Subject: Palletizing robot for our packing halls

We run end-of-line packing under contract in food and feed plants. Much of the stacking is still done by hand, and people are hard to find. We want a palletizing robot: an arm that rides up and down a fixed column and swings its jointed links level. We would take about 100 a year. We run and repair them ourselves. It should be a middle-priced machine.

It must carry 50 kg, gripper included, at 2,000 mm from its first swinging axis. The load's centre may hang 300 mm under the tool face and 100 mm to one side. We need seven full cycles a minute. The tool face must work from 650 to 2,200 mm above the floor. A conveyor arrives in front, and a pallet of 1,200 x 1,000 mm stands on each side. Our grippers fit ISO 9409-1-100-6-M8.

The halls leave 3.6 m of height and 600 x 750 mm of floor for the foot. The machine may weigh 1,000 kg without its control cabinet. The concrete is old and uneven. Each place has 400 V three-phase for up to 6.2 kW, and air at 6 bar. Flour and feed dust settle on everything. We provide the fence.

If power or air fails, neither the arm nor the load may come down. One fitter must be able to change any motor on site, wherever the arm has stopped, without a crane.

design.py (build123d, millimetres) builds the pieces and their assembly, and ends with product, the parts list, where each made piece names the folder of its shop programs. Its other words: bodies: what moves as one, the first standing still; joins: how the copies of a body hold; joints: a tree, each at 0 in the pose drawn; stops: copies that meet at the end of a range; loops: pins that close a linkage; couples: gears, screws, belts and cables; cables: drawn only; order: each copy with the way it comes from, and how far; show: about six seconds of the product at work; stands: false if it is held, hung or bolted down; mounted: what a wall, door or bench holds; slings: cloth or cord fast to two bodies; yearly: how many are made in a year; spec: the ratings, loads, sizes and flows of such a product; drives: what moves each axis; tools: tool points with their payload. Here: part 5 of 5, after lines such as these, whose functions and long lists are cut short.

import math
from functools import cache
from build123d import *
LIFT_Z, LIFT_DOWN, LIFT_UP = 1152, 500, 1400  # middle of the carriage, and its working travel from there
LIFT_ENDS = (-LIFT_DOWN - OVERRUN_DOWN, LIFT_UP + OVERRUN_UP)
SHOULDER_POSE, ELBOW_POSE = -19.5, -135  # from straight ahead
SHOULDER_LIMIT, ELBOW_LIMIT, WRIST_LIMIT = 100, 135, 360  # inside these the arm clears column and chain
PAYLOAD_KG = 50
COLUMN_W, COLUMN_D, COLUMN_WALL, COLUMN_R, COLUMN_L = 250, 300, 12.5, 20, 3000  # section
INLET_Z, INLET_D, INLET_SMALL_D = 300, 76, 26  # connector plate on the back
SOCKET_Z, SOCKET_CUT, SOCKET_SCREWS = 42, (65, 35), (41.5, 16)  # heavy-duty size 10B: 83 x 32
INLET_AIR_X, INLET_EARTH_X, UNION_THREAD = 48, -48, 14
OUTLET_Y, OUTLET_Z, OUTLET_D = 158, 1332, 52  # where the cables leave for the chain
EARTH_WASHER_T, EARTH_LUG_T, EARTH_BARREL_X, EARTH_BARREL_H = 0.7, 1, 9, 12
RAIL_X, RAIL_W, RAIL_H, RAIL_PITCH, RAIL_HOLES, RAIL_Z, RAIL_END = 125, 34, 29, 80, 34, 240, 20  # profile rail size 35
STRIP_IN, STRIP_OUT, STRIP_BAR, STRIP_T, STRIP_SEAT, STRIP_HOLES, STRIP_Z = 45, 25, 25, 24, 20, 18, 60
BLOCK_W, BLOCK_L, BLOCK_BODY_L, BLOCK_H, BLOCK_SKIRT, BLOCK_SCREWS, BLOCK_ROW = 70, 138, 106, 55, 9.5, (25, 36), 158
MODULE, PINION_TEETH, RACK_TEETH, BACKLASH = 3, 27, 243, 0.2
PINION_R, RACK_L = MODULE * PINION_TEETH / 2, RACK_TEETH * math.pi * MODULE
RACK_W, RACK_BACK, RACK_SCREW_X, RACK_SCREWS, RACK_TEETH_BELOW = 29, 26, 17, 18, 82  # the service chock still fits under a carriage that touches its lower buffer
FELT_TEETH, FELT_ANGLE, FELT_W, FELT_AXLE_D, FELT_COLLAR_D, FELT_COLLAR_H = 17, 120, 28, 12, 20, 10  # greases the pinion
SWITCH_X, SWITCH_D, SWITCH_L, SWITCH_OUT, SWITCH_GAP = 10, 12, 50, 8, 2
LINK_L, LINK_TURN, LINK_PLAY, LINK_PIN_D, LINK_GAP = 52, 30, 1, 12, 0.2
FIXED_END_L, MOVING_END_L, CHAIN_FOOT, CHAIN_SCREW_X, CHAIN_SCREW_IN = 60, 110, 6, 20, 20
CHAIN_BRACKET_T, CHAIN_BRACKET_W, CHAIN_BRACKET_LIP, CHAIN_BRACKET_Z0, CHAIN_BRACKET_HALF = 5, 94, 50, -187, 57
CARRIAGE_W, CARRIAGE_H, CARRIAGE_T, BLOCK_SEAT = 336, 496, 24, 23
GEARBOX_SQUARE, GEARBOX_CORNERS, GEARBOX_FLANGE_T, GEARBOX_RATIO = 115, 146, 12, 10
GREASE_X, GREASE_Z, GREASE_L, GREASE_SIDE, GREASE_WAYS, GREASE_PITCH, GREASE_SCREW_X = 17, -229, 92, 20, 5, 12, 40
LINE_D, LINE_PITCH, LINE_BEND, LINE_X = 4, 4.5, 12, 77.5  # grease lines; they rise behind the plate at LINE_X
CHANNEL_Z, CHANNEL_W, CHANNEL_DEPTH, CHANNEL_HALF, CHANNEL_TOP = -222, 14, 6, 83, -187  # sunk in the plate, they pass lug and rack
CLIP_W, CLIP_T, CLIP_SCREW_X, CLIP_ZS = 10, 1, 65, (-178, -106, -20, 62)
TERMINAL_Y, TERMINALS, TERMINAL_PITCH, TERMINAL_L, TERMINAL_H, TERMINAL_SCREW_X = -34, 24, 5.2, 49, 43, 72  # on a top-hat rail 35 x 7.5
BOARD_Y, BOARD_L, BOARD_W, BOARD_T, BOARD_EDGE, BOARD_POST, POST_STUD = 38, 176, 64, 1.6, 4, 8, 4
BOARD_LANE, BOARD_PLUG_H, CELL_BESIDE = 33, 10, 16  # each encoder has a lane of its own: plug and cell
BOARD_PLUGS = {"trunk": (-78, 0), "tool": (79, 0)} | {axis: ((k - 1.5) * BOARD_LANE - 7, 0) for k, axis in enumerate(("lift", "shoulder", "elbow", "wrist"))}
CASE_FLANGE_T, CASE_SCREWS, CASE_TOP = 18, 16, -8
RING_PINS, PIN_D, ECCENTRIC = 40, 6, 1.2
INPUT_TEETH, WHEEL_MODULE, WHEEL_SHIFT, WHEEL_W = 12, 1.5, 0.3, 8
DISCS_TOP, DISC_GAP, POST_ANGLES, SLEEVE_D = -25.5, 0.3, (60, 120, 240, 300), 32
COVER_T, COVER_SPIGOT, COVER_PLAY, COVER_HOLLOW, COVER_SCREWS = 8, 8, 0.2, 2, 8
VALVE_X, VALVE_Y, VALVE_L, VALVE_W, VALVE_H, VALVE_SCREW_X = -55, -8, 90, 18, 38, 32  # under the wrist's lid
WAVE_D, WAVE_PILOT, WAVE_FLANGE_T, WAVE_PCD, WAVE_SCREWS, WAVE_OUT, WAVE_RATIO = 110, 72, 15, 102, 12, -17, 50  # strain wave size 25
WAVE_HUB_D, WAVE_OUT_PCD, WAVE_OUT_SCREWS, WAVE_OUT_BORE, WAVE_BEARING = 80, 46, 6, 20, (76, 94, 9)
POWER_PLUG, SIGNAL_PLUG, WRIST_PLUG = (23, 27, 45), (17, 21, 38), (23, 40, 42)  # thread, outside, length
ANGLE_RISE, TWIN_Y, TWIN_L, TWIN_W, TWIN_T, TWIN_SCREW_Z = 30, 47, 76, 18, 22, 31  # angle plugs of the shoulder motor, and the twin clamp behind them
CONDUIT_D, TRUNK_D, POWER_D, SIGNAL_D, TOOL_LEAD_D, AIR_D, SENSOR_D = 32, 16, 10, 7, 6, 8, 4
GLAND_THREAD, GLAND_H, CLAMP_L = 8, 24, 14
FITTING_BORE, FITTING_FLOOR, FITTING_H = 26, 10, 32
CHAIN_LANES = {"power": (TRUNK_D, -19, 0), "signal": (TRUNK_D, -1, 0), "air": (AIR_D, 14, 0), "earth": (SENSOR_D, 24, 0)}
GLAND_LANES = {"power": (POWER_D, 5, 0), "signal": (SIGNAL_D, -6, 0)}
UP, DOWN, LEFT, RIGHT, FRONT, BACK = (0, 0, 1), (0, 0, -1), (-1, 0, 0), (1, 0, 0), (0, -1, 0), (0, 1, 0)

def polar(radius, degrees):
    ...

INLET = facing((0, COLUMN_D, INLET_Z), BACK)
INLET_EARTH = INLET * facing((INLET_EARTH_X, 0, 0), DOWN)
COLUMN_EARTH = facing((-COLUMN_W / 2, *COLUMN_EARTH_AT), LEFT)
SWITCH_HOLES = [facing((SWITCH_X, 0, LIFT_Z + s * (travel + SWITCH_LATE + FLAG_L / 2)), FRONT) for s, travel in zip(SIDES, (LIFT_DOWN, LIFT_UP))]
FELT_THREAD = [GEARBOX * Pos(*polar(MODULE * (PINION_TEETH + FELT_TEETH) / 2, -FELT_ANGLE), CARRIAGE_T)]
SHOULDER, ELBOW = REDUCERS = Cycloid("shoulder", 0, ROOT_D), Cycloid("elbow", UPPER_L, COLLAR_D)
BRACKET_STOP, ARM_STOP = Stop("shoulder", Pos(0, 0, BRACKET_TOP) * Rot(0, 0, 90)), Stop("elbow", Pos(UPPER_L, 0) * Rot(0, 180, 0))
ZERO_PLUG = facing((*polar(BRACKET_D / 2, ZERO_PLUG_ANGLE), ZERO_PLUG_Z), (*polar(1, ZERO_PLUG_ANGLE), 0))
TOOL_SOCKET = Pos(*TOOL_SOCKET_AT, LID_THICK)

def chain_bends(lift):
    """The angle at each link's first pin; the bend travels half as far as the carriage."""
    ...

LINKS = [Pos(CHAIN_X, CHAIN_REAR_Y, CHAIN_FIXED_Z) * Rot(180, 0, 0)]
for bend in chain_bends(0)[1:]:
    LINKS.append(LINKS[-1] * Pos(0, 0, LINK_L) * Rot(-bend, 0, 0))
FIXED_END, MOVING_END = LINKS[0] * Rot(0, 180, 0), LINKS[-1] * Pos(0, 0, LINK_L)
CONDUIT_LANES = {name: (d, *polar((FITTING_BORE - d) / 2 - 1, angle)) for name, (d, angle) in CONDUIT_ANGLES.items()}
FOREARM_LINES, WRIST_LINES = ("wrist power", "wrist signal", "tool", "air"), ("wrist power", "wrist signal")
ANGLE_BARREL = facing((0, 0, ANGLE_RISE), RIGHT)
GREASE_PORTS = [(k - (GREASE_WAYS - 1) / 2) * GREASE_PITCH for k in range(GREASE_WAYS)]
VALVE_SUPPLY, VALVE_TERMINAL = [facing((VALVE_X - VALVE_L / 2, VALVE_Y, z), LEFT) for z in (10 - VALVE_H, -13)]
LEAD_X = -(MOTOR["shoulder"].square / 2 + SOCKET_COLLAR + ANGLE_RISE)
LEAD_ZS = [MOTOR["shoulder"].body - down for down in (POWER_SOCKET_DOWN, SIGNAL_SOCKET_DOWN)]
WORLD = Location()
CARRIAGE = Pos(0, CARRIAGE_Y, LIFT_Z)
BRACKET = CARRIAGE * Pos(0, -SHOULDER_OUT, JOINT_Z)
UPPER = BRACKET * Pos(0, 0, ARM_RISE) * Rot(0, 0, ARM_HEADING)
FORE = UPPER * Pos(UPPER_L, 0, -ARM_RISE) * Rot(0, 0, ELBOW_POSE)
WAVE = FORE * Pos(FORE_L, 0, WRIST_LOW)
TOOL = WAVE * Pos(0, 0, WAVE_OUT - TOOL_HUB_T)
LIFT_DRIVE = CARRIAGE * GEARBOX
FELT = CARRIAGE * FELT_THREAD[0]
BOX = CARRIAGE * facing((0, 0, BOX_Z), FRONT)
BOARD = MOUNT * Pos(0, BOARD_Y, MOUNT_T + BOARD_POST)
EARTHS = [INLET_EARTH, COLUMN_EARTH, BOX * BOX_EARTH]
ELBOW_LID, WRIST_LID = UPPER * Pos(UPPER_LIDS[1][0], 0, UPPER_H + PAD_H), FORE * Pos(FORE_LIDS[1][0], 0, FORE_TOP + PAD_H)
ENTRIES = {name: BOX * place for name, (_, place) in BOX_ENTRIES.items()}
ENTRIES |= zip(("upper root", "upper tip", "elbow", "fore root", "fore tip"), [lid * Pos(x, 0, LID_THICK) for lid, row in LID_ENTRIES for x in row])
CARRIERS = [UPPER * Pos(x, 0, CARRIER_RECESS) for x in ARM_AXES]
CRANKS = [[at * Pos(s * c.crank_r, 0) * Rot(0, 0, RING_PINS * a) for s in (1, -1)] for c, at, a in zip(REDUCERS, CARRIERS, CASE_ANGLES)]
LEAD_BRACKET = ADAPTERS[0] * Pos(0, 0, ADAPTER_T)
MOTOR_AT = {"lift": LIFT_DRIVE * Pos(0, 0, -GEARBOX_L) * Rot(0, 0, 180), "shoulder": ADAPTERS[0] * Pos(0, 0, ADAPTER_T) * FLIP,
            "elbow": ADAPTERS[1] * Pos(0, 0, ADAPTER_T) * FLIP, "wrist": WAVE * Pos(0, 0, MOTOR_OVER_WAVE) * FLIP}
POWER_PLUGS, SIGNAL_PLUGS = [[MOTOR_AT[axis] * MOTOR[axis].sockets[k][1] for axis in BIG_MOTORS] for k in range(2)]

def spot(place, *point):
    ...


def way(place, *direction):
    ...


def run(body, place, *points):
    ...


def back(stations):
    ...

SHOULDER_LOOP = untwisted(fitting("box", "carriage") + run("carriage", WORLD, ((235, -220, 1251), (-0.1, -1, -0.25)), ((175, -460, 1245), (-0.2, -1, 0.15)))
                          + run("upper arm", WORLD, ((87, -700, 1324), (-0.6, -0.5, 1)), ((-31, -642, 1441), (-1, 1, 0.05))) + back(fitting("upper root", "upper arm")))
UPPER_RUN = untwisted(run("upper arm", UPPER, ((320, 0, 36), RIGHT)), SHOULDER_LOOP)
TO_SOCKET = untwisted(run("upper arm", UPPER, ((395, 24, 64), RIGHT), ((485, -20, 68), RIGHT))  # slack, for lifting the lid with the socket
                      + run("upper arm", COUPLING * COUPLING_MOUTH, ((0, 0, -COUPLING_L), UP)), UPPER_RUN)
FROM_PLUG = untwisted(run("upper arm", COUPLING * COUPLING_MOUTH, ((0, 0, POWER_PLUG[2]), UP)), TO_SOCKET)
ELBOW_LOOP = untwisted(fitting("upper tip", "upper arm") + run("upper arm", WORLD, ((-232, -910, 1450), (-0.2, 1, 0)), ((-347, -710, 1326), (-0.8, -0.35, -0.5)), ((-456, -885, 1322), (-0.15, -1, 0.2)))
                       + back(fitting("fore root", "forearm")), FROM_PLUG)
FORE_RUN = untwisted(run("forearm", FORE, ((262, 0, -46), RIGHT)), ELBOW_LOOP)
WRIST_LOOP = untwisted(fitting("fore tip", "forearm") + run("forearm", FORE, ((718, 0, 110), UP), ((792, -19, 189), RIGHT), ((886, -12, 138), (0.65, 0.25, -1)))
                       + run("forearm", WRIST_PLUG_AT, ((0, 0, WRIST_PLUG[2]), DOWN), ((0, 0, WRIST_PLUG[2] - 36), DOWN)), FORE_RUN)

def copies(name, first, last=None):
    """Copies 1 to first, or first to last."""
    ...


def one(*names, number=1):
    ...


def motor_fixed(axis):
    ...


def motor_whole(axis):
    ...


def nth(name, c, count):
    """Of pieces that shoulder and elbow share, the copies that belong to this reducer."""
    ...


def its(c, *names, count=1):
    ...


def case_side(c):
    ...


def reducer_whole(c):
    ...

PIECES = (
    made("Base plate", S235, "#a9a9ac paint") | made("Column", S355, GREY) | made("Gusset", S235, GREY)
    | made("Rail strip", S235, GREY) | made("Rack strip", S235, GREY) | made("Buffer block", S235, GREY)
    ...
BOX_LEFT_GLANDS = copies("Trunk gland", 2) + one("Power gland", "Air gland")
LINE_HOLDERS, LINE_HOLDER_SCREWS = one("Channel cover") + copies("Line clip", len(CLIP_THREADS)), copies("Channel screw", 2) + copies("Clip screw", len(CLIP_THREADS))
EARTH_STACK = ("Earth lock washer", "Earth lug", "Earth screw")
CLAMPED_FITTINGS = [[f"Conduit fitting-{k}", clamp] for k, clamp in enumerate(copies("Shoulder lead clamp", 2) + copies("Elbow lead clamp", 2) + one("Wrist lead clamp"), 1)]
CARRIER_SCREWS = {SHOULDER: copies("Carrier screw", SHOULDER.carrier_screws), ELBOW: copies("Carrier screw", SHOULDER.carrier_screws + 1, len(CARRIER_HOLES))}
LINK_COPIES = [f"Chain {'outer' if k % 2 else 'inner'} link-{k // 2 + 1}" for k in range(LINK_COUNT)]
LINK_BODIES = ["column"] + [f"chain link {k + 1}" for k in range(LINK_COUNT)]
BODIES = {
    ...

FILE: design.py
    "upper arm": (one("Upper arm", "Root lid", "Elbow lid", "Harness socket", "Harness plug") + motor_fixed("shoulder") + motor_fixed("elbow")
                  + [copy for c in REDUCERS for copy in its(c, "Reducer carrier", "Motor adapter") + CARRIER_SCREWS[c]]
                  + [copy for name in ("Carrier O-ring", "Input seal", "Adapter O-ring", "Vent plug", "Harness socket screw") for copy in copies(name, 2)]
                  + copies("Adapter screw", 8) + copies("Arm motor screw", 8) + copies("Arm lid screw", 8) + copies("Dowel", 5, 6) + copies("Elbow damper", 2) + copies("Damper screw", 5, 8)
                  + one("Power angle plug", "Signal angle plug", "Lead bracket", "Twin clamp") + copies("Lead bracket screw", 2) + copies("Twin clamp screw", 2)
                  + CLAMPED_FITTINGS[1] + CLAMPED_FITTINGS[2] + ["Power gland-3"] + one("Power plug", "Signal plug", number=2)),
    "forearm": (one("Forearm", "Wrist lid", "Gripper valve", "Tool socket", "Wrist reducer case", "Wrist cross roller bearing", "Wrist reducer seal", "Wrist O-ring", "Wrist plug")
                + ["Root lid-2"] + copies("Valve screw", 2) + case_side(ELBOW) + motor_fixed("wrist") + copies("Wrist motor screw", 4)
                + copies("Wrist case screw", WAVE_SCREWS) + copies("Arm lid screw", 9, 16) + CLAMPED_FITTINGS[3] + CLAMPED_FITTINGS[4]),
    "flange": one("Tool flange", "Flange O-ring", "Wrist flexspline") + ["Dowel-7"] + copies("Tool flange screw", WAVE_OUT_SCREWS),
    "wrist rotor": one("Wrist motor rotor", "Wrist wave generator", "Wave generator screw"),
}


def hinge(name, on, place, axis=UP, moves=None, **more):
    return {"name": name, "type": "hinge", "on": on, "moves": moves or name, "at": spot(place), "axis": list(axis), **more}


def geared(follows, drive, ratio, a, b):
    return {"follows": follows, "drive": drive, "ratio": ratio, "between": [a, b], "unit": True}

# The lift runs from buffer to buffer; the controller keeps it inside its working travel.
# The hinges have the controller's ranges; beyond them a wedge of the upper arm meets a damper at SHOULDER_STOP, and the forearm's dog meets one at ELBOW_STOP.
# With the payload at full reach and speed the shoulder brings 710 J: its damper stops it in 13 degrees, squeezed by half with 66 kN.
# Such an unbraked crash can tilt the reducer beyond its momentary rating: the damper is then renewed, and the reducer checked before the robot runs again.
# The elbow brings 230 J, and is stopped in 8 degrees with 33 kN. The dampers bear on cast iron; their screws only keep them in place.
JOINTS = [
    {"name": "lift", "type": "slide", "on": "column", "moves": "carriage", "at": [0, -STRIP_SEAT - RAIL_H / 2, LIFT_Z], "axis": list(UP), "range": list(LIFT_ENDS)},
    hinge("shoulder", "carriage", CARRIERS[0] * Pos(0, 0, DISCS_TOP), moves="upper arm", range=[-SHOULDER_LIMIT - SHOULDER_POSE, SHOULDER_LIMIT - SHOULDER_POSE]),
    hinge("elbow", "upper arm", CARRIERS[1] * Pos(0, 0, DISCS_TOP), moves="forearm", range=[-ELBOW_LIMIT - ELBOW_POSE, ELBOW_LIMIT - ELBOW_POSE]),
    hinge("wrist", "forearm", WAVE, moves="flange", range=[-WRIST_LIMIT, WRIST_LIMIT]),
    hinge("lift pinion", "carriage", LIFT_DRIVE, BACK),
    hinge("lift rotor", "carriage", MOTOR_AT["lift"], BACK),
    hinge("felt pinion", "carriage", FELT * Pos(0, 0, FELT_COLLAR_H + FELT_W / 2), BACK),
    hinge("wrist rotor", "forearm", MOTOR_AT["wrist"]),
]
COUPLES = [
    {"follows": "lift pinion", "drive": "lift", "ratio": math.degrees(1 / PINION_R), "between": ["Pinion-1", "Rack-1"]},
    {"follows": "felt pinion", "drive": "lift pinion", "ratio": -PINION_TEETH / FELT_TEETH, "between": ["Felt pinion-1", "Pinion-1"]},
    geared("lift rotor", "lift pinion", GEARBOX_RATIO, "Gearbox sun-1", "Gearbox planet-1"),
    geared("wrist rotor", "wrist", -WAVE_RATIO, "Wrist wave generator-1", "Wrist flexspline-1"),
]
for c, sense, cranks in zip(REDUCERS, (-1, 1), CRANKS):
    rotor, gear, case = f"{c.axis} rotor", *its(c, "Reducer input gear", "Reducer case")
    BODIES[rotor] = one(c.axis.capitalize() + " motor rotor") + [gear] + its(c, "Input screw") + nth("Input seal washer", c, 1)
    JOINTS.append(hinge(rotor, "upper arm", MOTOR_AT[c.axis]))
    for k, at, shaft, wheel in zip((1, 2), cranks, its(c, "Reducer crank", count=2), its(c, "Reducer disc", count=2)):
        crank, disc = f"{c.axis} crank {k}", f"{c.axis} disc {k}"
        BODIES[crank], BODIES[disc] = [shaft], [wheel]
        JOINTS += [hinge(crank, "upper arm", at * Pos(0, 0, DISCS_TOP)), hinge(disc, crank, at * Pos((3 - 2 * k) * ECCENTRIC, 0, DISCS_TOP - (k - 0.5) * c.disc_t))]
        COUPLES += [geared(disc, c.axis, -sense * RING_PINS, wheel, case), geared(crank, disc, -1, shaft, wheel)]
    COUPLES.append(geared(rotor, crank, -c.wheel_teeth / INPUT_TEETH, gear, shaft))
for k, (link, bent) in enumerate(zip(LINKS, chain_bends(0))):
    BODIES[LINK_BODIES[k + 1]] = [LINK_COPIES[k]]
    JOINTS.append(hinge(LINK_BODIES[k + 1], LINK_BODIES[k], link, LEFT, range=[-LINK_PLAY - bent, LINK_TURN + LINK_PLAY - bent], limp=True))

# At the joint: motor torque x ratio x efficiency (planetary and rack 0.95, cycloidal 0.8, strain wave 0.6); peak is three times rated, but the lift's drive is limited to 9 A.
# At full reach, with the payload's centre 100 beyond the flange, the shoulder is tilted with 1820 N m of its reducer's 2700, and with 2080 on the lift's ramp of 1.4 m/s2.
# The lift moves 263 kg and 82 kg of rotor. A quick stop from 800 mm/s takes 86 downward (4.1 m/s2, 2590 N m) and 25 upward; the switches trip 95 and 45 before the buffers.
# The brake holds 5430 N against 2580 N of weight; a stop on the brake alone tilts with 3400 N m of the momentary 5400.
# Arm and payload are 14 times the inertia of the shoulder's rotor. The flange is accelerated at 10 m/s2 at most: 212 N m on the wrist, with the payload 300 under it and 100 aside.
DRIVES = [{"joint": axis, "by": one(f"{axis.capitalize()} motor stator", f"{axis.capitalize()} motor rotor"), "rated": rated, "peak": peak, "speed": speed, "brake": True}
          for axis, rated, peak, speed in (("lift", 3350, 4000, 800), ("shoulder", 672, 2016, 120), ("elbow", 305, 915, 150), ("wrist", 38, 114, 300))]

WELDED = copies("Gusset", 6) + copies("Rail strip", 4) + copies("Buffer block", 2) + one("Base plate", "Top plate")
JOINS = ([[copy, "Column-1", "weld"] for copy in WELDED]  # MAG fillet welds
         + [[copy, "Base plate-1", "weld"] for copy in copies("Gusset", 6)] + [["Lifting lug-1", "Top plate-1", "weld"]]
         + [[bellows, f"Bellows frame-{k}", "glue"] for bellows, ends in (("Bellows bottom-1", (1, 2)), ("Bellows top-1", (3, 4))) for k in ends]  # hook-and-loop tape, opened for service
         + [[f"Dowel-{k}", host, "press"] for k, host in enumerate(4 * one("Carriage plate") + one("Shoulder reducer carrier", "Reducer carrier", "Wrist flexspline"), 1)]
         + [[*nth("Input seal", c, 1), *its(c, "Motor adapter"), "press"] for c in REDUCERS]
         + [["Grommet-1", "Column-1", "snap"], ["Grout bed-1", "Base plate-1", "glue"]])  # the epoxy bonds to plate and floor


def put(names, come_from=None, travel=60):
    names = [names] if isinstance(names, str) else names
    return {"put": names, **({"from": list(come_from), "travel": travel} if come_from else {})}


def group(name, *steps):
    return {"group": name, "steps": list(steps)}


def both_sides(name, count, travel=40):
    return [put(copies(name, count // 2), LEFT, travel), put(copies(name, count // 2 + 1, count), RIGHT, travel)]


def earth_point(number, come_from):
    return [put(copy, come_from, 20) for copy in one(*EARTH_STACK, number=number)]


def onto_rails(blocks, z):
    return {"put": blocks, "path": [[0, 0, RAIL_Z - BLOCK_L - LIFT_Z - z], [0, -120, 0]]}


def reducer_in_drum(c, dowel):
    reducer, cover = f"{c.axis} reducer", f"{c.axis} cover"
    return [group(reducer, put(reducer_whole(c)), put(its(c, "Case O-ring"), DOWN, 30)), put("@" + reducer, UP, 120), put(nth("Case screw", c, CASE_SCREWS), UP, 80),
            put(f"Dowel-{dowel}", UP, 30), put(nth("Carrier O-ring", c, 1), UP, 50),
            group(cover, put(its(c, "Reducer cover")), put(its(c, "Cover O-ring"), UP, 20)),
            put("@" + cover, DOWN, 90), put(nth("Cover screw", c, COVER_SCREWS), DOWN, 90), put(nth("Grease plug", c, 1), DOWN, 70)]


def drive_on_arm(c):
    """The input gear is screwed to the motor on the bench; a measured fill of grease is pumped in from below, and the breather goes in over the air that it leaves.

    The shoulder takes 450 cm3 of its 500, the elbow 330 of its 375: a tenth stays air, and 40 K swell the grease by 13 and 9 cm3.
    """
    adapter, motor = f"{c.axis} adapter", f"{c.axis} motor"
    return [put(CARRIER_SCREWS[c], UP, 120),
            group(adapter, put(its(c, "Motor adapter")), put(nth("Input seal", c, 1), DOWN, 20), put(nth("Adapter O-ring", c, 1), DOWN, 20)),
            put("@" + adapter, UP, 120), put(nth("Adapter screw", c, 4), UP, 100),
            group(motor, put(motor_whole(c.axis)), put(its(c, "Reducer input gear"), DOWN), put(nth("Input seal washer", c, 1), DOWN, 20), put(its(c, "Input screw"), DOWN, 90)),
            put("@" + motor, UP, 200), put(nth("Arm motor screw", c, 4), UP, 200), put(nth("Vent plug", c, 1), way(UPPER * c.vent, 0, 0, 1), 15)]


def dampers(name, stop, on, first):
    """Each damper with its two screws, the first of which has this number."""
    ways = [way(on * place, 0, 0, 1) for place in stop.seats]
    return [step for k, out in enumerate(ways) for step in (put(f"{name}-{k + 1}", out, 20), put(copies("Damper screw", first + 2 * k, first + 2 * k + 1), out, 80))]


FORWARD, REARWARD = way(UPPER, 1, 0, 0), way(UPPER, -1, 0, 0)
# Cap screws are class 12.9, tightened by torque; all on the carriage and the arm go in with thread locker.
ORDER = [
    # the weldment: each rail strip has a fillet at its heel and a flare weld on the column's corner
    put("Base plate-1"), put("Column-1", UP), put(["Rail strip-1", "Rail strip-3"], FRONT), put(["Rail strip-2", "Rail strip-4"], FRONT),
    put(copies("Buffer block", 2), FRONT, 120), put("Top plate-1", UP), put("Lifting lug-1", UP),
    put(copies("Gusset", 2), LEFT, 160), put(copies("Gusset", 3, 4), RIGHT, 160), put(copies("Gusset", 5, 6), BACK, 250),
    put("Rack strip-1", FRONT), put(copies("Rack strip screw", RACK_SCREWS - 1), FRONT),
    # guides, rack, stops; the column lies on its back until the lift motor, with its brake, is on
    put(copies("Rail", 2), FRONT), put(copies("Rail screw", 2 * RAIL_HOLES), FRONT), put("Rack-1", FRONT), put(copies("Rack screw", RACK_SCREWS), FRONT),
    put("Buffer-1", UP, 30), put("Buffer-2", DOWN, 30), put(copies("Limit switch", 2), FRONT, 80), put(copies("Switch nut", 2), FRONT),
    onto_rails(["Guide block-2", "Guide block-4"], BLOCK_ROW), onto_rails(["Guide block-1", "Guide block-3"], -BLOCK_ROW),
    put("Bellows guide-1", LEFT), put("Bellows guide-2", RIGHT), *both_sides("Guide screw", 16, 15),
    put("Bellows frame-1", FRONT), put(copies("Frame screw", 4), UP, 20), put("Bellows frame-4", FRONT, 100), put(copies("Frame screw", 13, 16), DOWN, 20),
    # the carriage, built aside with the shoulder's reducer
    group("carriage", put("Carriage plate-1"), put(copies("Dowel", 2) + copies("Blanking screw", 2), FRONT, 20), put(copies("Dowel", 3, 4), BACK, 20),
          put("Shoulder bracket-1", FRONT), put(copies("Bracket screw", 8), BACK), *reducer_in_drum(SHOULDER, 5), *dampers("Shoulder damper", BRACKET_STOP, BRACKET, 1),
          put("Zero plug-1", way(ZERO_PLUG, 0, 0, 1), 30),
          put("Grease block-1", FRONT), put(copies("Grease block screw", 2), FRONT), put(LINE_HOLDERS, BACK, 20), put(LINE_HOLDER_SCREWS, BACK, 20),  # over the grease lines
          put(copies("Stop lug", 2), BACK), put(copies("Lug screw", 4), BACK, 80), put("Switch flag-1", BACK), put(copies("Flag screw", 2), BACK, 80),
          put(one("Felt pinion axle", "Felt pinion"), BACK, 80),
          put("Bellows frame-2", DOWN), put(copies("Frame screw", 5, 8), DOWN, 20), put("Bellows frame-3", UP), put(copies("Frame screw", 9, 12), UP, 20)),
    put("@carriage", FRONT, 150), put(copies("Block screw", 16), FRONT),  # the right-hand blocks first, pushed against their dowels
    group("lift gear", put(one("Gearbox case", "Gearbox output", "Gearbox sun") + copies("Gearbox planet", 3) + copies("Gearbox bearing", 3)),
          put("Pinion-1", BACK), put("End washer-1", BACK), put("Pinion screw-1", BACK)),
    put("@lift gear", FRONT, 450), put("Backlash eccentric-1", FRONT, 30), put("Eccentric screw-1", FRONT, 30),
    put(copies("Gearbox screw", 4), FRONT, 160),  # tightened once the eccentric is turned for 0.1 of backlash at the rack
    put(motor_whole("lift"), FRONT, 100), put(copies("Lift motor screw", 4), FRONT, 240),
    group("junction box", put("Junction box-1"), put("Mounting plate-1", FRONT, 90), put(copies("Mounting plate screw", 4) + one("Terminal strip") + copies("Board post", 6), FRONT, 90),
          put(copies("Terminal screw", 2) + one("Encoder board"), FRONT, 90), put(copies("Board screw", 6), FRONT, 90),
          *earth_point(3, LEFT), put(BOX_LEFT_GLANDS, LEFT, 20), put("Power gland-2", RIGHT, 20), put(CLAMPED_FITTINGS[0], RIGHT, 20)),
    put("@junction box", UP, 180), put(copies("Box screw", 4), FRONT, 90),
    # Stood up by its lug, still without its arm, it is jacked level on scraps of steel sheet, and grouted.
    # When the bed has cured the levelling screws are backed off, so that they carry nothing, and the nuts are tightened to 80 N m.
    # With 25 kN on each anchor and the whole load at full reach, the bed presses the floor with 5 MPa at most; a rear anchor is pulled with less than 3 kN.
    put(copies("Levelling screw", 4), UP), put(copies("Anchor stud", 8), UP), put("Grout bed-1", DOWN, 20),
    put(copies("Anchor washer", 8), UP), put(copies("Anchor nut", 8), UP), put("Strap washer-1", UP, 20), put("Strap screw-1", UP, 20),
    # upper arm and shoulder motor
    put("Upper arm-1", UP, 100), *drive_on_arm(SHOULDER), put("Lead bracket-1", UP, 160), put(copies("Lead bracket screw", 2), UP, 160),
    *dampers("Elbow damper", ARM_STOP, UPPER, 5),
    # forearm, built aside, and elbow
    group("wrist reducer", put(one("Wrist reducer case", "Wrist flexspline", "Wrist wave generator", "Wrist cross roller bearing", "Wrist reducer seal")), put("Wrist O-ring-1", UP, 20),
          put("Dowel-7", DOWN, 20)),
    group("tool flange", put("Tool flange-1"), put("Flange O-ring-1", UP, 20)),
    group("forearm", put("Forearm-1"), *reducer_in_drum(ELBOW, 6),
          put("@wrist reducer", DOWN), put(copies("Wrist case screw", WAVE_SCREWS), DOWN),
          put(motor_whole("wrist"), UP, 90), put(copies("Wrist motor screw", 4), UP, 120), put("Wave generator screw-1", DOWN),
          put("@tool flange", DOWN), put(copies("Tool flange screw", WAVE_OUT_SCREWS), DOWN)),
    put("@forearm", DOWN, 100), *drive_on_arm(ELBOW),
    # Each made-up harness is threaded from its big end, while the lids are loose and their M32 holes open (30.5 clear).
    # The forearm's starts at the wrist plug: its harness plug, 27 across, goes down through the wrist's lid, up through the root lid and down through the elbow's lid.
    # The shoulder's starts at the harness socket, and its small plugs go to the junction box. Plug, tube and leads are joined to the lids in the open.
    put("Wrist plug-1", UP, 20),
    group("wrist lid", put("Wrist lid-1"), put("Gripper valve-1", DOWN, 20), put(copies("Valve screw", 2) + one("Tool socket"), UP, 20)), put("@wrist lid", UP),
    put("Root lid-2", UP, 15),
    group("elbow lid", put("Elbow lid-1"), put("Harness socket-1", DOWN, 20), put(copies("Harness socket screw", 2), UP, 20), put("Harness plug-1", FORWARD, 20)),
    put("@elbow lid", UP, 80), put("Root lid-1", UP, 15), put(copies("Arm lid screw", 16), UP, 15),
    # the split fittings and glands close round the leads; plugs, chain
    *[put(pair, UP, 20) for pair in CLAMPED_FITTINGS[1:]], put("Power gland-3", UP, 20),
    put(one("Power plug", "Signal plug"), LEFT, 20), put(one("Power plug", "Signal plug", number=2) + one("Power angle plug", "Signal angle plug"), REARWARD, 15),
    # The shoulder motor's leads are laid in untwisted, and clamped, with the arm 25 degrees to the right of straight ahead, so that they twist alike either way.
    put("Twin clamp-1", REARWARD, 20), put(copies("Twin clamp screw", 2), REARWARD, 35),
    *both_sides("Carriage cheek", 2), put(copies("Cheek screw", 2), LEFT, 20), put(copies("Cheek screw", 3, 6), RIGHT, 20),
    put("Chain bracket-1", LEFT), put(copies("Chain bracket screw", 2), LEFT, 30), put("Grommet-1", LEFT, 20), *earth_point(2, LEFT),
    put("Chain arm-1", LEFT), put(copies("Chain arm screw", 2), LEFT, 30),
    put(one("Chain fixed end", "Chain moving end") + copies("Chain cable clamp", 2) + LINK_COPIES, DOWN, 120), put(copies("Chain screw", 2), BACK, 20), put(copies("Chain screw", 3, 4), FRONT, 20),
    group("connectors", put("Connector plate-1"), put(one("Power socket", "Signal socket", "Air union"), BACK, 30), put(copies("Socket screw", 8), BACK, 40), *earth_point(1, FRONT)),
    put("@connectors", BACK, 200), put(copies("Connector plate screw", 4), BACK, 30),
    # covers
    {"put": one("Junction lid", "Lid gasket"), "path": [[0, -5, 0], [0, 0, 180]]}, put(copies("Box lid screw", 4), FRONT, 40),
    put("Bellows top-1", FRONT, 80), put("Bellows bottom-1", FRONT, 80), put("Head cover-1", FRONT, 130), *both_sides("Head screw", 4, 20),
    put("Top hood-1", UP), put(copies("Hood screw", 2), UP, 20),
    put("Hatch cover-1", LEFT), put(copies("Hatch screw", 4), LEFT, 20),
    group("service chock", put("Service chock-1"), put("Chock rack-1", BACK, 40), put(copies("Chock rack screw", 2), BACK), put("Chock jack screw-1", DOWN), put("Chock clamp screw-1", RIGHT, 30)),
    put("@service chock", BACK), put(copies("Chock stowing screw", 2), BACK, 80),
]


def beside(stations, line):
    """The way of one line, in its lane of the harness."""
    _, u, v = CONDUIT_LANES[line]
    return [(body, point + across * u + heading.cross(across) * v, heading) for body, point, heading, across in stations]


def cable(d, *runs, finish="black rubber"):
    return {"d": d, "finish": finish, "through": [[body, [round(v, 2) for v in point], [round(v, 3) for v in heading]] for run in runs for body, point, heading in run]}


def gland(name, lane=None, body="carriage"):
    """Straight through a gland, from inside."""
    _, x, y = GLAND_LANES[lane] if lane else (0, 0, 0)
    return run(body, ENTRIES[name], ((x, y, -GLAND_THREAD), UP), ((x, y, GLAND_H), UP))


def conduit(stations):
    """The conduit ends on the floors of its two fittings."""
    (first, a, out), *between, (last, b, down) = [station[:3] for station in stations]
    depth = GLAND_THREAD + FITTING_FLOOR
    return cable(CONDUIT_D, [(first, a + out * depth, out)], between, [(last, b - down * depth, down)], finish="black plastic")


def plug(body, place, length):
    return run(body, place, ((0, 0, length), DOWN))


def on_board(name, heading=UP):
    return run("carriage", BOARD, ((*BOARD_PLUGS[name], BOARD_T + BOARD_PLUG_H), heading))


def in_box(*points):
    return run("carriage", BOX, *points)


def terminal_end(side, y, z, heading):
    return in_box(((side * TERMINALS * TERMINAL_PITCH / 2, TERMINAL_Y + y, z), heading))


def through_chain(line):
    x = CHAIN_LANES[line][1]
    return (run("column", FIXED_END, ((-x, 0, FIXED_END_L), DOWN)) + [run(body, link, ((x, 0, LINK_L / 2), UP))[0] for body, link in zip(LINK_BODIES[1:], LINKS)]
            + run("carriage", MOVING_END, ((x, 0, MOVING_END_L), UP), ((x, 0, LIFT_Z + CHAIN_BRACKET_HALF - MOVING_END.position.Z), UP)))


def trunk(line, start, y, aside, rise):
    """From the back of the connector plate up the column, out of its side and through the chain."""
    z, outlet = OUTLET_Z + rise, OUTLET_Y + aside
    return (run("column", INLET, (start, DOWN))
            + run("column", WORLD, ((start[0], y, 2 * INLET_Z), UP), ((start[0], y, z - 150), UP), ((30 - COLUMN_W / 2, outlet, z), LEFT), ((-200, outlet, z), LEFT))
            + through_chain(line))


def from_lug(body, place):
    return run(body, place, ((EARTH_BARREL_X, 0, EARTH_BARREL_H / 2), UP), ((EARTH_BARREL_X, 0, EARTH_BARREL_H + 3), UP))


def switch_lead(place, x, *points):
    return cable(SENSOR_D, run("column", place, ((0, 0, SWITCH_OUT - SWITCH_L), DOWN)), run("column", WORLD, *[((x, y, z), DOWN) for y, z in points]),
                 run("column", WORLD, ((x, 180, INLET_Z - 10), BACK)), run("column", INLET, ((x, SOCKET_Z, -10), UP)))


def grease_line(port, lane, side, *points):
    """From the grease block through the plate, into its lane of the channel, and on to that side."""
    x, z = GREASE_X + GREASE_PORTS[port], CHANNEL_Z + lane * LINE_PITCH
    along, up = polar(1, math.degrees(math.asin((z - GREASE_Z) / 1.5 / LINE_BEND)))
    return cable(LINE_D, run("carriage", CARRIAGE, ((x, 0, GREASE_Z), BACK), ((x, SUNK_Y - LINE_BEND, GREASE_Z), BACK),
                             ((x + side * LINE_BEND * along, SUNK_Y, GREASE_Z + LINE_BEND * up), (side * along, 0, up)),
                             ((x + side * LINE_BEND * (along + 1), SUNK_Y, z), (side, 0, 0)), *points), finish="white plastic")


def under_clips(lane, side, count):
    """Round the channel's corner, out of it, and up the plate through so many clips."""
    x, z = side * (LINE_X - lane * LINE_PITCH), CHANNEL_Z + lane * LINE_PITCH
    radius, y = LINE_BEND + (1 - lane) * LINE_PITCH, CARRIAGE_T + LINE_D / 2
    return [((x - side * radius, SUNK_Y, z), (side, 0, 0)), ((x, SUNK_Y, z + radius), UP), ((x, y, CHANNEL_TOP + 2), UP), ((x, y, CLIP_ZS[count - 1] + CLIP_W / 2), UP)]


def to_lower_block(side):
    return [((side * (CHANNEL_HALF - CHANNEL_W + 1), SUNK_Y, CHANNEL_Z - LINE_PITCH), (side, 0, 0)), ((side * BLOCK_PORT_X, BLOCK_PORT_Y, -BLOCK_ROW - BLOCK_PORT_IN), (side, 0, 0))]


def to_upper_block(side):
    z, y = BLOCK_ROW - BLOCK_PORT_IN, CARRIAGE_T + LINE_D / 2
    return under_clips(0, side, len(CLIP_ZS)) + [((side * LINE_X, y, z - BLOCK_PORT_X + LINE_X), UP), ((side * BLOCK_PORT_X, BLOCK_PORT_Y, z), (side, 0, 0))]


def flexing_lead(k, *points):
    """The loop from the junction box, through the twin clamp, to one of the shoulder motor's angle plugs."""
    return (run("carriage", BRACKET, *points) + run("upper arm", LEAD_BRACKET, *[((LEAD_X, TWIN_Y + s * TWIN_W / 2, LEAD_ZS[k]), FRONT) for s in (1, -1)])
            + plug("upper arm", (POWER_PLUGS, SIGNAL_PLUGS)[k][1] * ANGLE_BARREL, (POWER_PLUG, SIGNAL_PLUG)[k][2]))


def to_valve(z):
    """A snake in the forearm: slack for lifting the wrist's lid with the valve."""
    return run("forearm", FORE, *[((x, y, z), RIGHT) for x, y in ((335, 25), (430, -25), (520, 14))])


TUBE = "#15151a plastic"
TO_UPPER_ARM, TO_FOREARM = SHOULDER_LOOP + UPPER_RUN, ELBOW_LOOP + FORE_RUN
BLOCK_PORT_X, BLOCK_PORT_Y, BLOCK_PORT_IN = RAIL_X - BLOCK_W / 2 + 1, CARRIAGE_T + 4, (BLOCK_L + BLOCK_BODY_L) / 4
SUNK_Y, FELT_PORT = CARRIAGE_T - CHANNEL_DEPTH / 2, FELT_THREAD[0].position + Vector(-FELT_COLLAR_D / 2, 3, 0)

# The controller stands in a cabinet of its own (3 x 400 V + N, 6.2 kW, 20 A breaker; each drive trips on overload); its lines end at the two sockets on the column's foot.
# Power trunk, by the terminal strip, where each motor's lead plugs in: a servo drive for each motor, and each drive's 24 V brake output (1 A)
#   lift 400 V, 7.5 A, 9 A peak, on 2.5 mm2; shoulder 400 V, 4.5 A, 13.5 A peak, and elbow 400 V, 2.6 A, 8 A peak, on 1 mm2; wrist 230 V, 2.8 A, 8.4 A peak, on 0.75 mm2
# Signal trunk, by the encoder board: from each drive its own 5.2 V and 0 V (0.14 A on 0.5 mm2, 0.2 V lost over 20 m) and its RS-485 pair, screened; no 0 V touches the frame
#   each encoder has a 3.6 V cell on the board, which keeps its turn count
#   24 V 1 A from the controller, with its own return: an output for each coil of the gripper valve; a fused 0.5 A to the tool socket, and two inputs from it
# The valve stays where it was last switched, and its non-return valve holds the air in, so that the gripper keeps its load without power or air.
# The two limit switches (24 V, 20 mA) go from the signal socket to the lift drive, and start its quick stop.
# Earth goes from the power socket to a lug on the connector plate; a 4 mm2 wire through the chain bonds the junction box, and by their screws its lid and mounting plate, to the column.
# Each motor lead has an earth core, which earths the motor's case and the link that it is screwed to.
# The robot works behind a fence, which is not drawn.
# The stop buttons and the gate, on cabinet and fence, open a two-channel safety relay: the drives make their quick stop, the brakes drop, and then the drives are cut (stop category 1).
CABLES = [
    cable(TRUNK_D, trunk("power", (0, -SOCKET_Z, -10), 175, 0, 12), back(gland("power trunk")), terminal_end(-1, 16, 40, (1, -0.6, -0.1))),
    cable(TRUNK_D, trunk("signal", (0, SOCKET_Z, -10), 140, -7, -6), back(gland("signal trunk")), on_board("trunk", (1, -0.2, -0.5))),
    cable(AIR_D, trunk("air", (INLET_AIR_X, 0, -5), 158, 11, -8), back(gland("air")), in_box(((-60, -4, 66), RIGHT), ((50, -4, 66), RIGHT)), beside(TO_UPPER_ARM, "air"),
          run("upper arm", UPPER, ((550, 27, 32), RIGHT), ((625, 27, 32), RIGHT)), beside(TO_FOREARM, "air"), to_valve(-40),
          run("forearm", WRIST_LID * VALVE_SUPPLY, ((0, 0, 10), DOWN), ((0, 0, 2), DOWN)), finish=TUBE),
    cable(SENSOR_D, run("column", INLET, ((-24, -SOCKET_Z, -10), DOWN), ((-31, -21, -40), (-0.35, 1, 0))), back(from_lug("column", INLET_EARTH)), finish="green plastic"),
    cable(SENSOR_D, from_lug("column", COLUMN_EARTH), through_chain("earth"), back(from_lug("carriage", EARTHS[2])), finish="green plastic"),
    switch_lead(SWITCH_HOLES[0], -24, (80, SWITCH_HOLES[0].position.Z - 50)), switch_lead(SWITCH_HOLES[1], -18, (85, SWITCH_HOLES[1].position.Z - 70), (90, INLET_Z + 80)),
    # lift motor
    cable(POWER_D, terminal_end(-1, -4, 30, LEFT), gland("lift", "power"), run("carriage", WORLD, ((-215, -128, 1210), DOWN), ((-185, -300, 1075), (0.15, -1, -0.6))), plug("carriage", POWER_PLUGS[0], POWER_PLUG[2])),
    cable(SIGNAL_D, on_board("lift"), in_box(((-66, 8, 72), (-0.3, -1, 0)), ((-88, -40, 50), (-0.6, -0.5, -0.6))), gland("lift", "signal"),
          run("carriage", WORLD, ((-200, -150, 1215), DOWN), ((-170, -335, 1075), (0.15, -1, -0.6))), plug("carriage", SIGNAL_PLUGS[0], SIGNAL_PLUG[2])),
    # shoulder motor, in robot cable for 180 degrees of twist a metre: loops of 650 and 660 from gland to clamp, long enough for bends of 7.5 diameters at either end of the shoulder's range
    cable(POWER_D, terminal_end(1, 18, 44, (1, 0.6, 0)), gland("shoulder", "power"),
          flexing_lead(0, ((226, 138, 94), (0, -1, -0.4)), ((189, -60, 58), (-0.3, -1, 0.25)), ((139, -105, 128), (-0.55, 0.3, 1)), ((130, -13, 188), (0.2, 1, -0.2)))),
    cable(SIGNAL_D, on_board("shoulder"), in_box(((10, 30, 70), (1, -0.2, 0))), gland("shoulder", "signal"),
          flexing_lead(1, ((217, 151, 82), (0.05, -1, -0.3)), ((189, -46, 69), (0, -1, 0.15)), ((133, -123, 138), (-0.85, 0.3, 1)), ((121, 0, 197), (0.2, 1, -0.05)))),
    # over the joints, in two-part corrugated conduit; the shoulder's harness ends at the elbow motor and at the socket under the elbow's lid
    conduit(SHOULDER_LOOP), conduit(ELBOW_LOOP), conduit(WRIST_LOOP),
    cable(POWER_D, terminal_end(1, -4, 42, RIGHT), beside(TO_UPPER_ARM, "elbow power"), run("upper arm", UPPER, ((550, -28, 22), RIGHT), ((735, -28, 22), RIGHT)), gland("elbow", "power", "upper arm"),
          run("upper arm", UPPER, ((838, 4, 162), RIGHT)), plug("upper arm", POWER_PLUGS[2], POWER_PLUG[2])),
    cable(SIGNAL_D, on_board("elbow"), in_box(((35, 20, 68), (0.8, -0.6, 0))), beside(TO_UPPER_ARM, "elbow signal"), run("upper arm", UPPER, ((550, -28, 38), RIGHT), ((735, -28, 38), RIGHT)),
          gland("elbow", "signal", "upper arm"), run("upper arm", UPPER, ((840, 4, 180), RIGHT)), plug("upper arm", SIGNAL_PLUGS[2], SIGNAL_PLUG[2])),
    cable(SIGNAL_D, terminal_end(1, -16, 48, RIGHT), beside(TO_UPPER_ARM + TO_SOCKET, "wrist power")),
    cable(SIGNAL_D, on_board("wrist"), in_box(((55, 10, 66), (0.3, -1, 0))), beside(TO_UPPER_ARM + TO_SOCKET, "wrist signal")),
    cable(TOOL_LEAD_D, on_board("tool"), in_box(((79, 8, 62), (0, -1, 0))), beside(TO_UPPER_ARM + TO_SOCKET, "tool")),
    # the forearm's harness, from its plug
    *[cable(SIGNAL_D, beside(FROM_PLUG + TO_FOREARM, line), run("forearm", FORE, ((400, y, -56), RIGHT), ((580, y, -54), RIGHT), ((675, y, -55), RIGHT)), beside(WRIST_LOOP, line))
      for line, y in zip(WRIST_LINES, (-5, 5))],
    cable(TOOL_LEAD_D, beside(FROM_PLUG + TO_FOREARM, "tool"), to_valve(-26), run("forearm", WRIST_LID * VALVE_TERMINAL, ((0, 0, 0), DOWN))),
    cable(SENSOR_D, run("forearm", WRIST_LID * VALVE_TERMINAL, ((0, 0, -VALVE_L), DOWN)), run("forearm", FORE, ((718, -22, -28), (1, 0, -0.3)), ((748, -14, -36), (1, 0.3, 0))),
          run("forearm", WRIST_LID * TOOL_SOCKET, ((0, 0, -10), UP))),
    # grease to the two left guide blocks, the felt pinion and the two right blocks: under the cover past the rack, then in clips, 13 or more from the pinion's teeth
    grease_line(0, -1, -1, *to_lower_block(-1)), grease_line(1, 0, -1, *to_upper_block(-1)),
    grease_line(2, 1, -1, *under_clips(1, -1, 2), (tuple(FELT_PORT), RIGHT)),
    grease_line(3, 0, 1, *to_upper_block(1)), grease_line(4, -1, 1, *to_lower_block(1)),
]

AXES = ("lift", "shoulder", "elbow", "wrist")
CYCLE = (
    (1.3, (-380, -30, 70, -40)),  # out and down to the carton
    (2.0, (620, -10, 80, -40)),  # up
    (1.6, (620, 70, 110, -270)),  # across to the pallet, turned for the layer
    (0.9, (420, 70, 110, -270)),  # set down
    (1.7, (0, 0, 0, 0)),
)
ROLLING_LINKS = range(9, 25)  # those that pass through the bend in this cycle


def show(steps=8):
    """Each move with soft ends; the chain rolls along with the lift."""
    frames, here = [], (0, 0, 0, 0)
    for seconds, there in CYCLE:
        for k in range(1, steps + 1):
            move = {axis: round(a + (b - a) * (1 - math.cos(math.pi * k / steps)) / 2, 2) for axis, a, b in zip(AXES, here, there)}
            move |= {LINK_BODIES[i + 1]: round(chain_bends(move["lift"])[i] - chain_bends(0)[i], 3) for i in ROLLING_LINKS}
            frames.append({"move": move, "seconds": seconds / steps, "steady": True})
        here = there
    return frames


product = {
    "name": "Column-mounted palletizing SCARA robot",
    "yearly": 100,
    "pieces": PIECES,
    "bodies": BODIES,
    "joins": JOINS,
    "joints": JOINTS,
    "couples": COUPLES,
    "drives": DRIVES,
    "tools": [{"on": "Tool flange-1", "at": spot(TOOL), "payload_kg": PAYLOAD_KG}],
    "stops": [{"joint": "lift", "at": at, "between": one("Stop lug", "Buffer", number=k)} for k, at in enumerate(LIFT_ENDS, 1)],
    "slings": [[copy, "column", "carriage"] for copy in one("Bellows top", "Bellows bottom")],
    "loops": [{"between": [LINK_BODIES[-1], "carriage"], "at": spot(MOVING_END), "axis": list(LEFT)}],
    "cables": CABLES,
    "order": ORDER,
    "show": show(),
    "stands": False,
    "mounted": copies("Anchor stud", 8) + ["Base plate-1"],
    "spec": {"grams": 800000, "volts": 400, "watts": 6200, "mates": [["Tool flange-1", "PCD 100"]]},
}
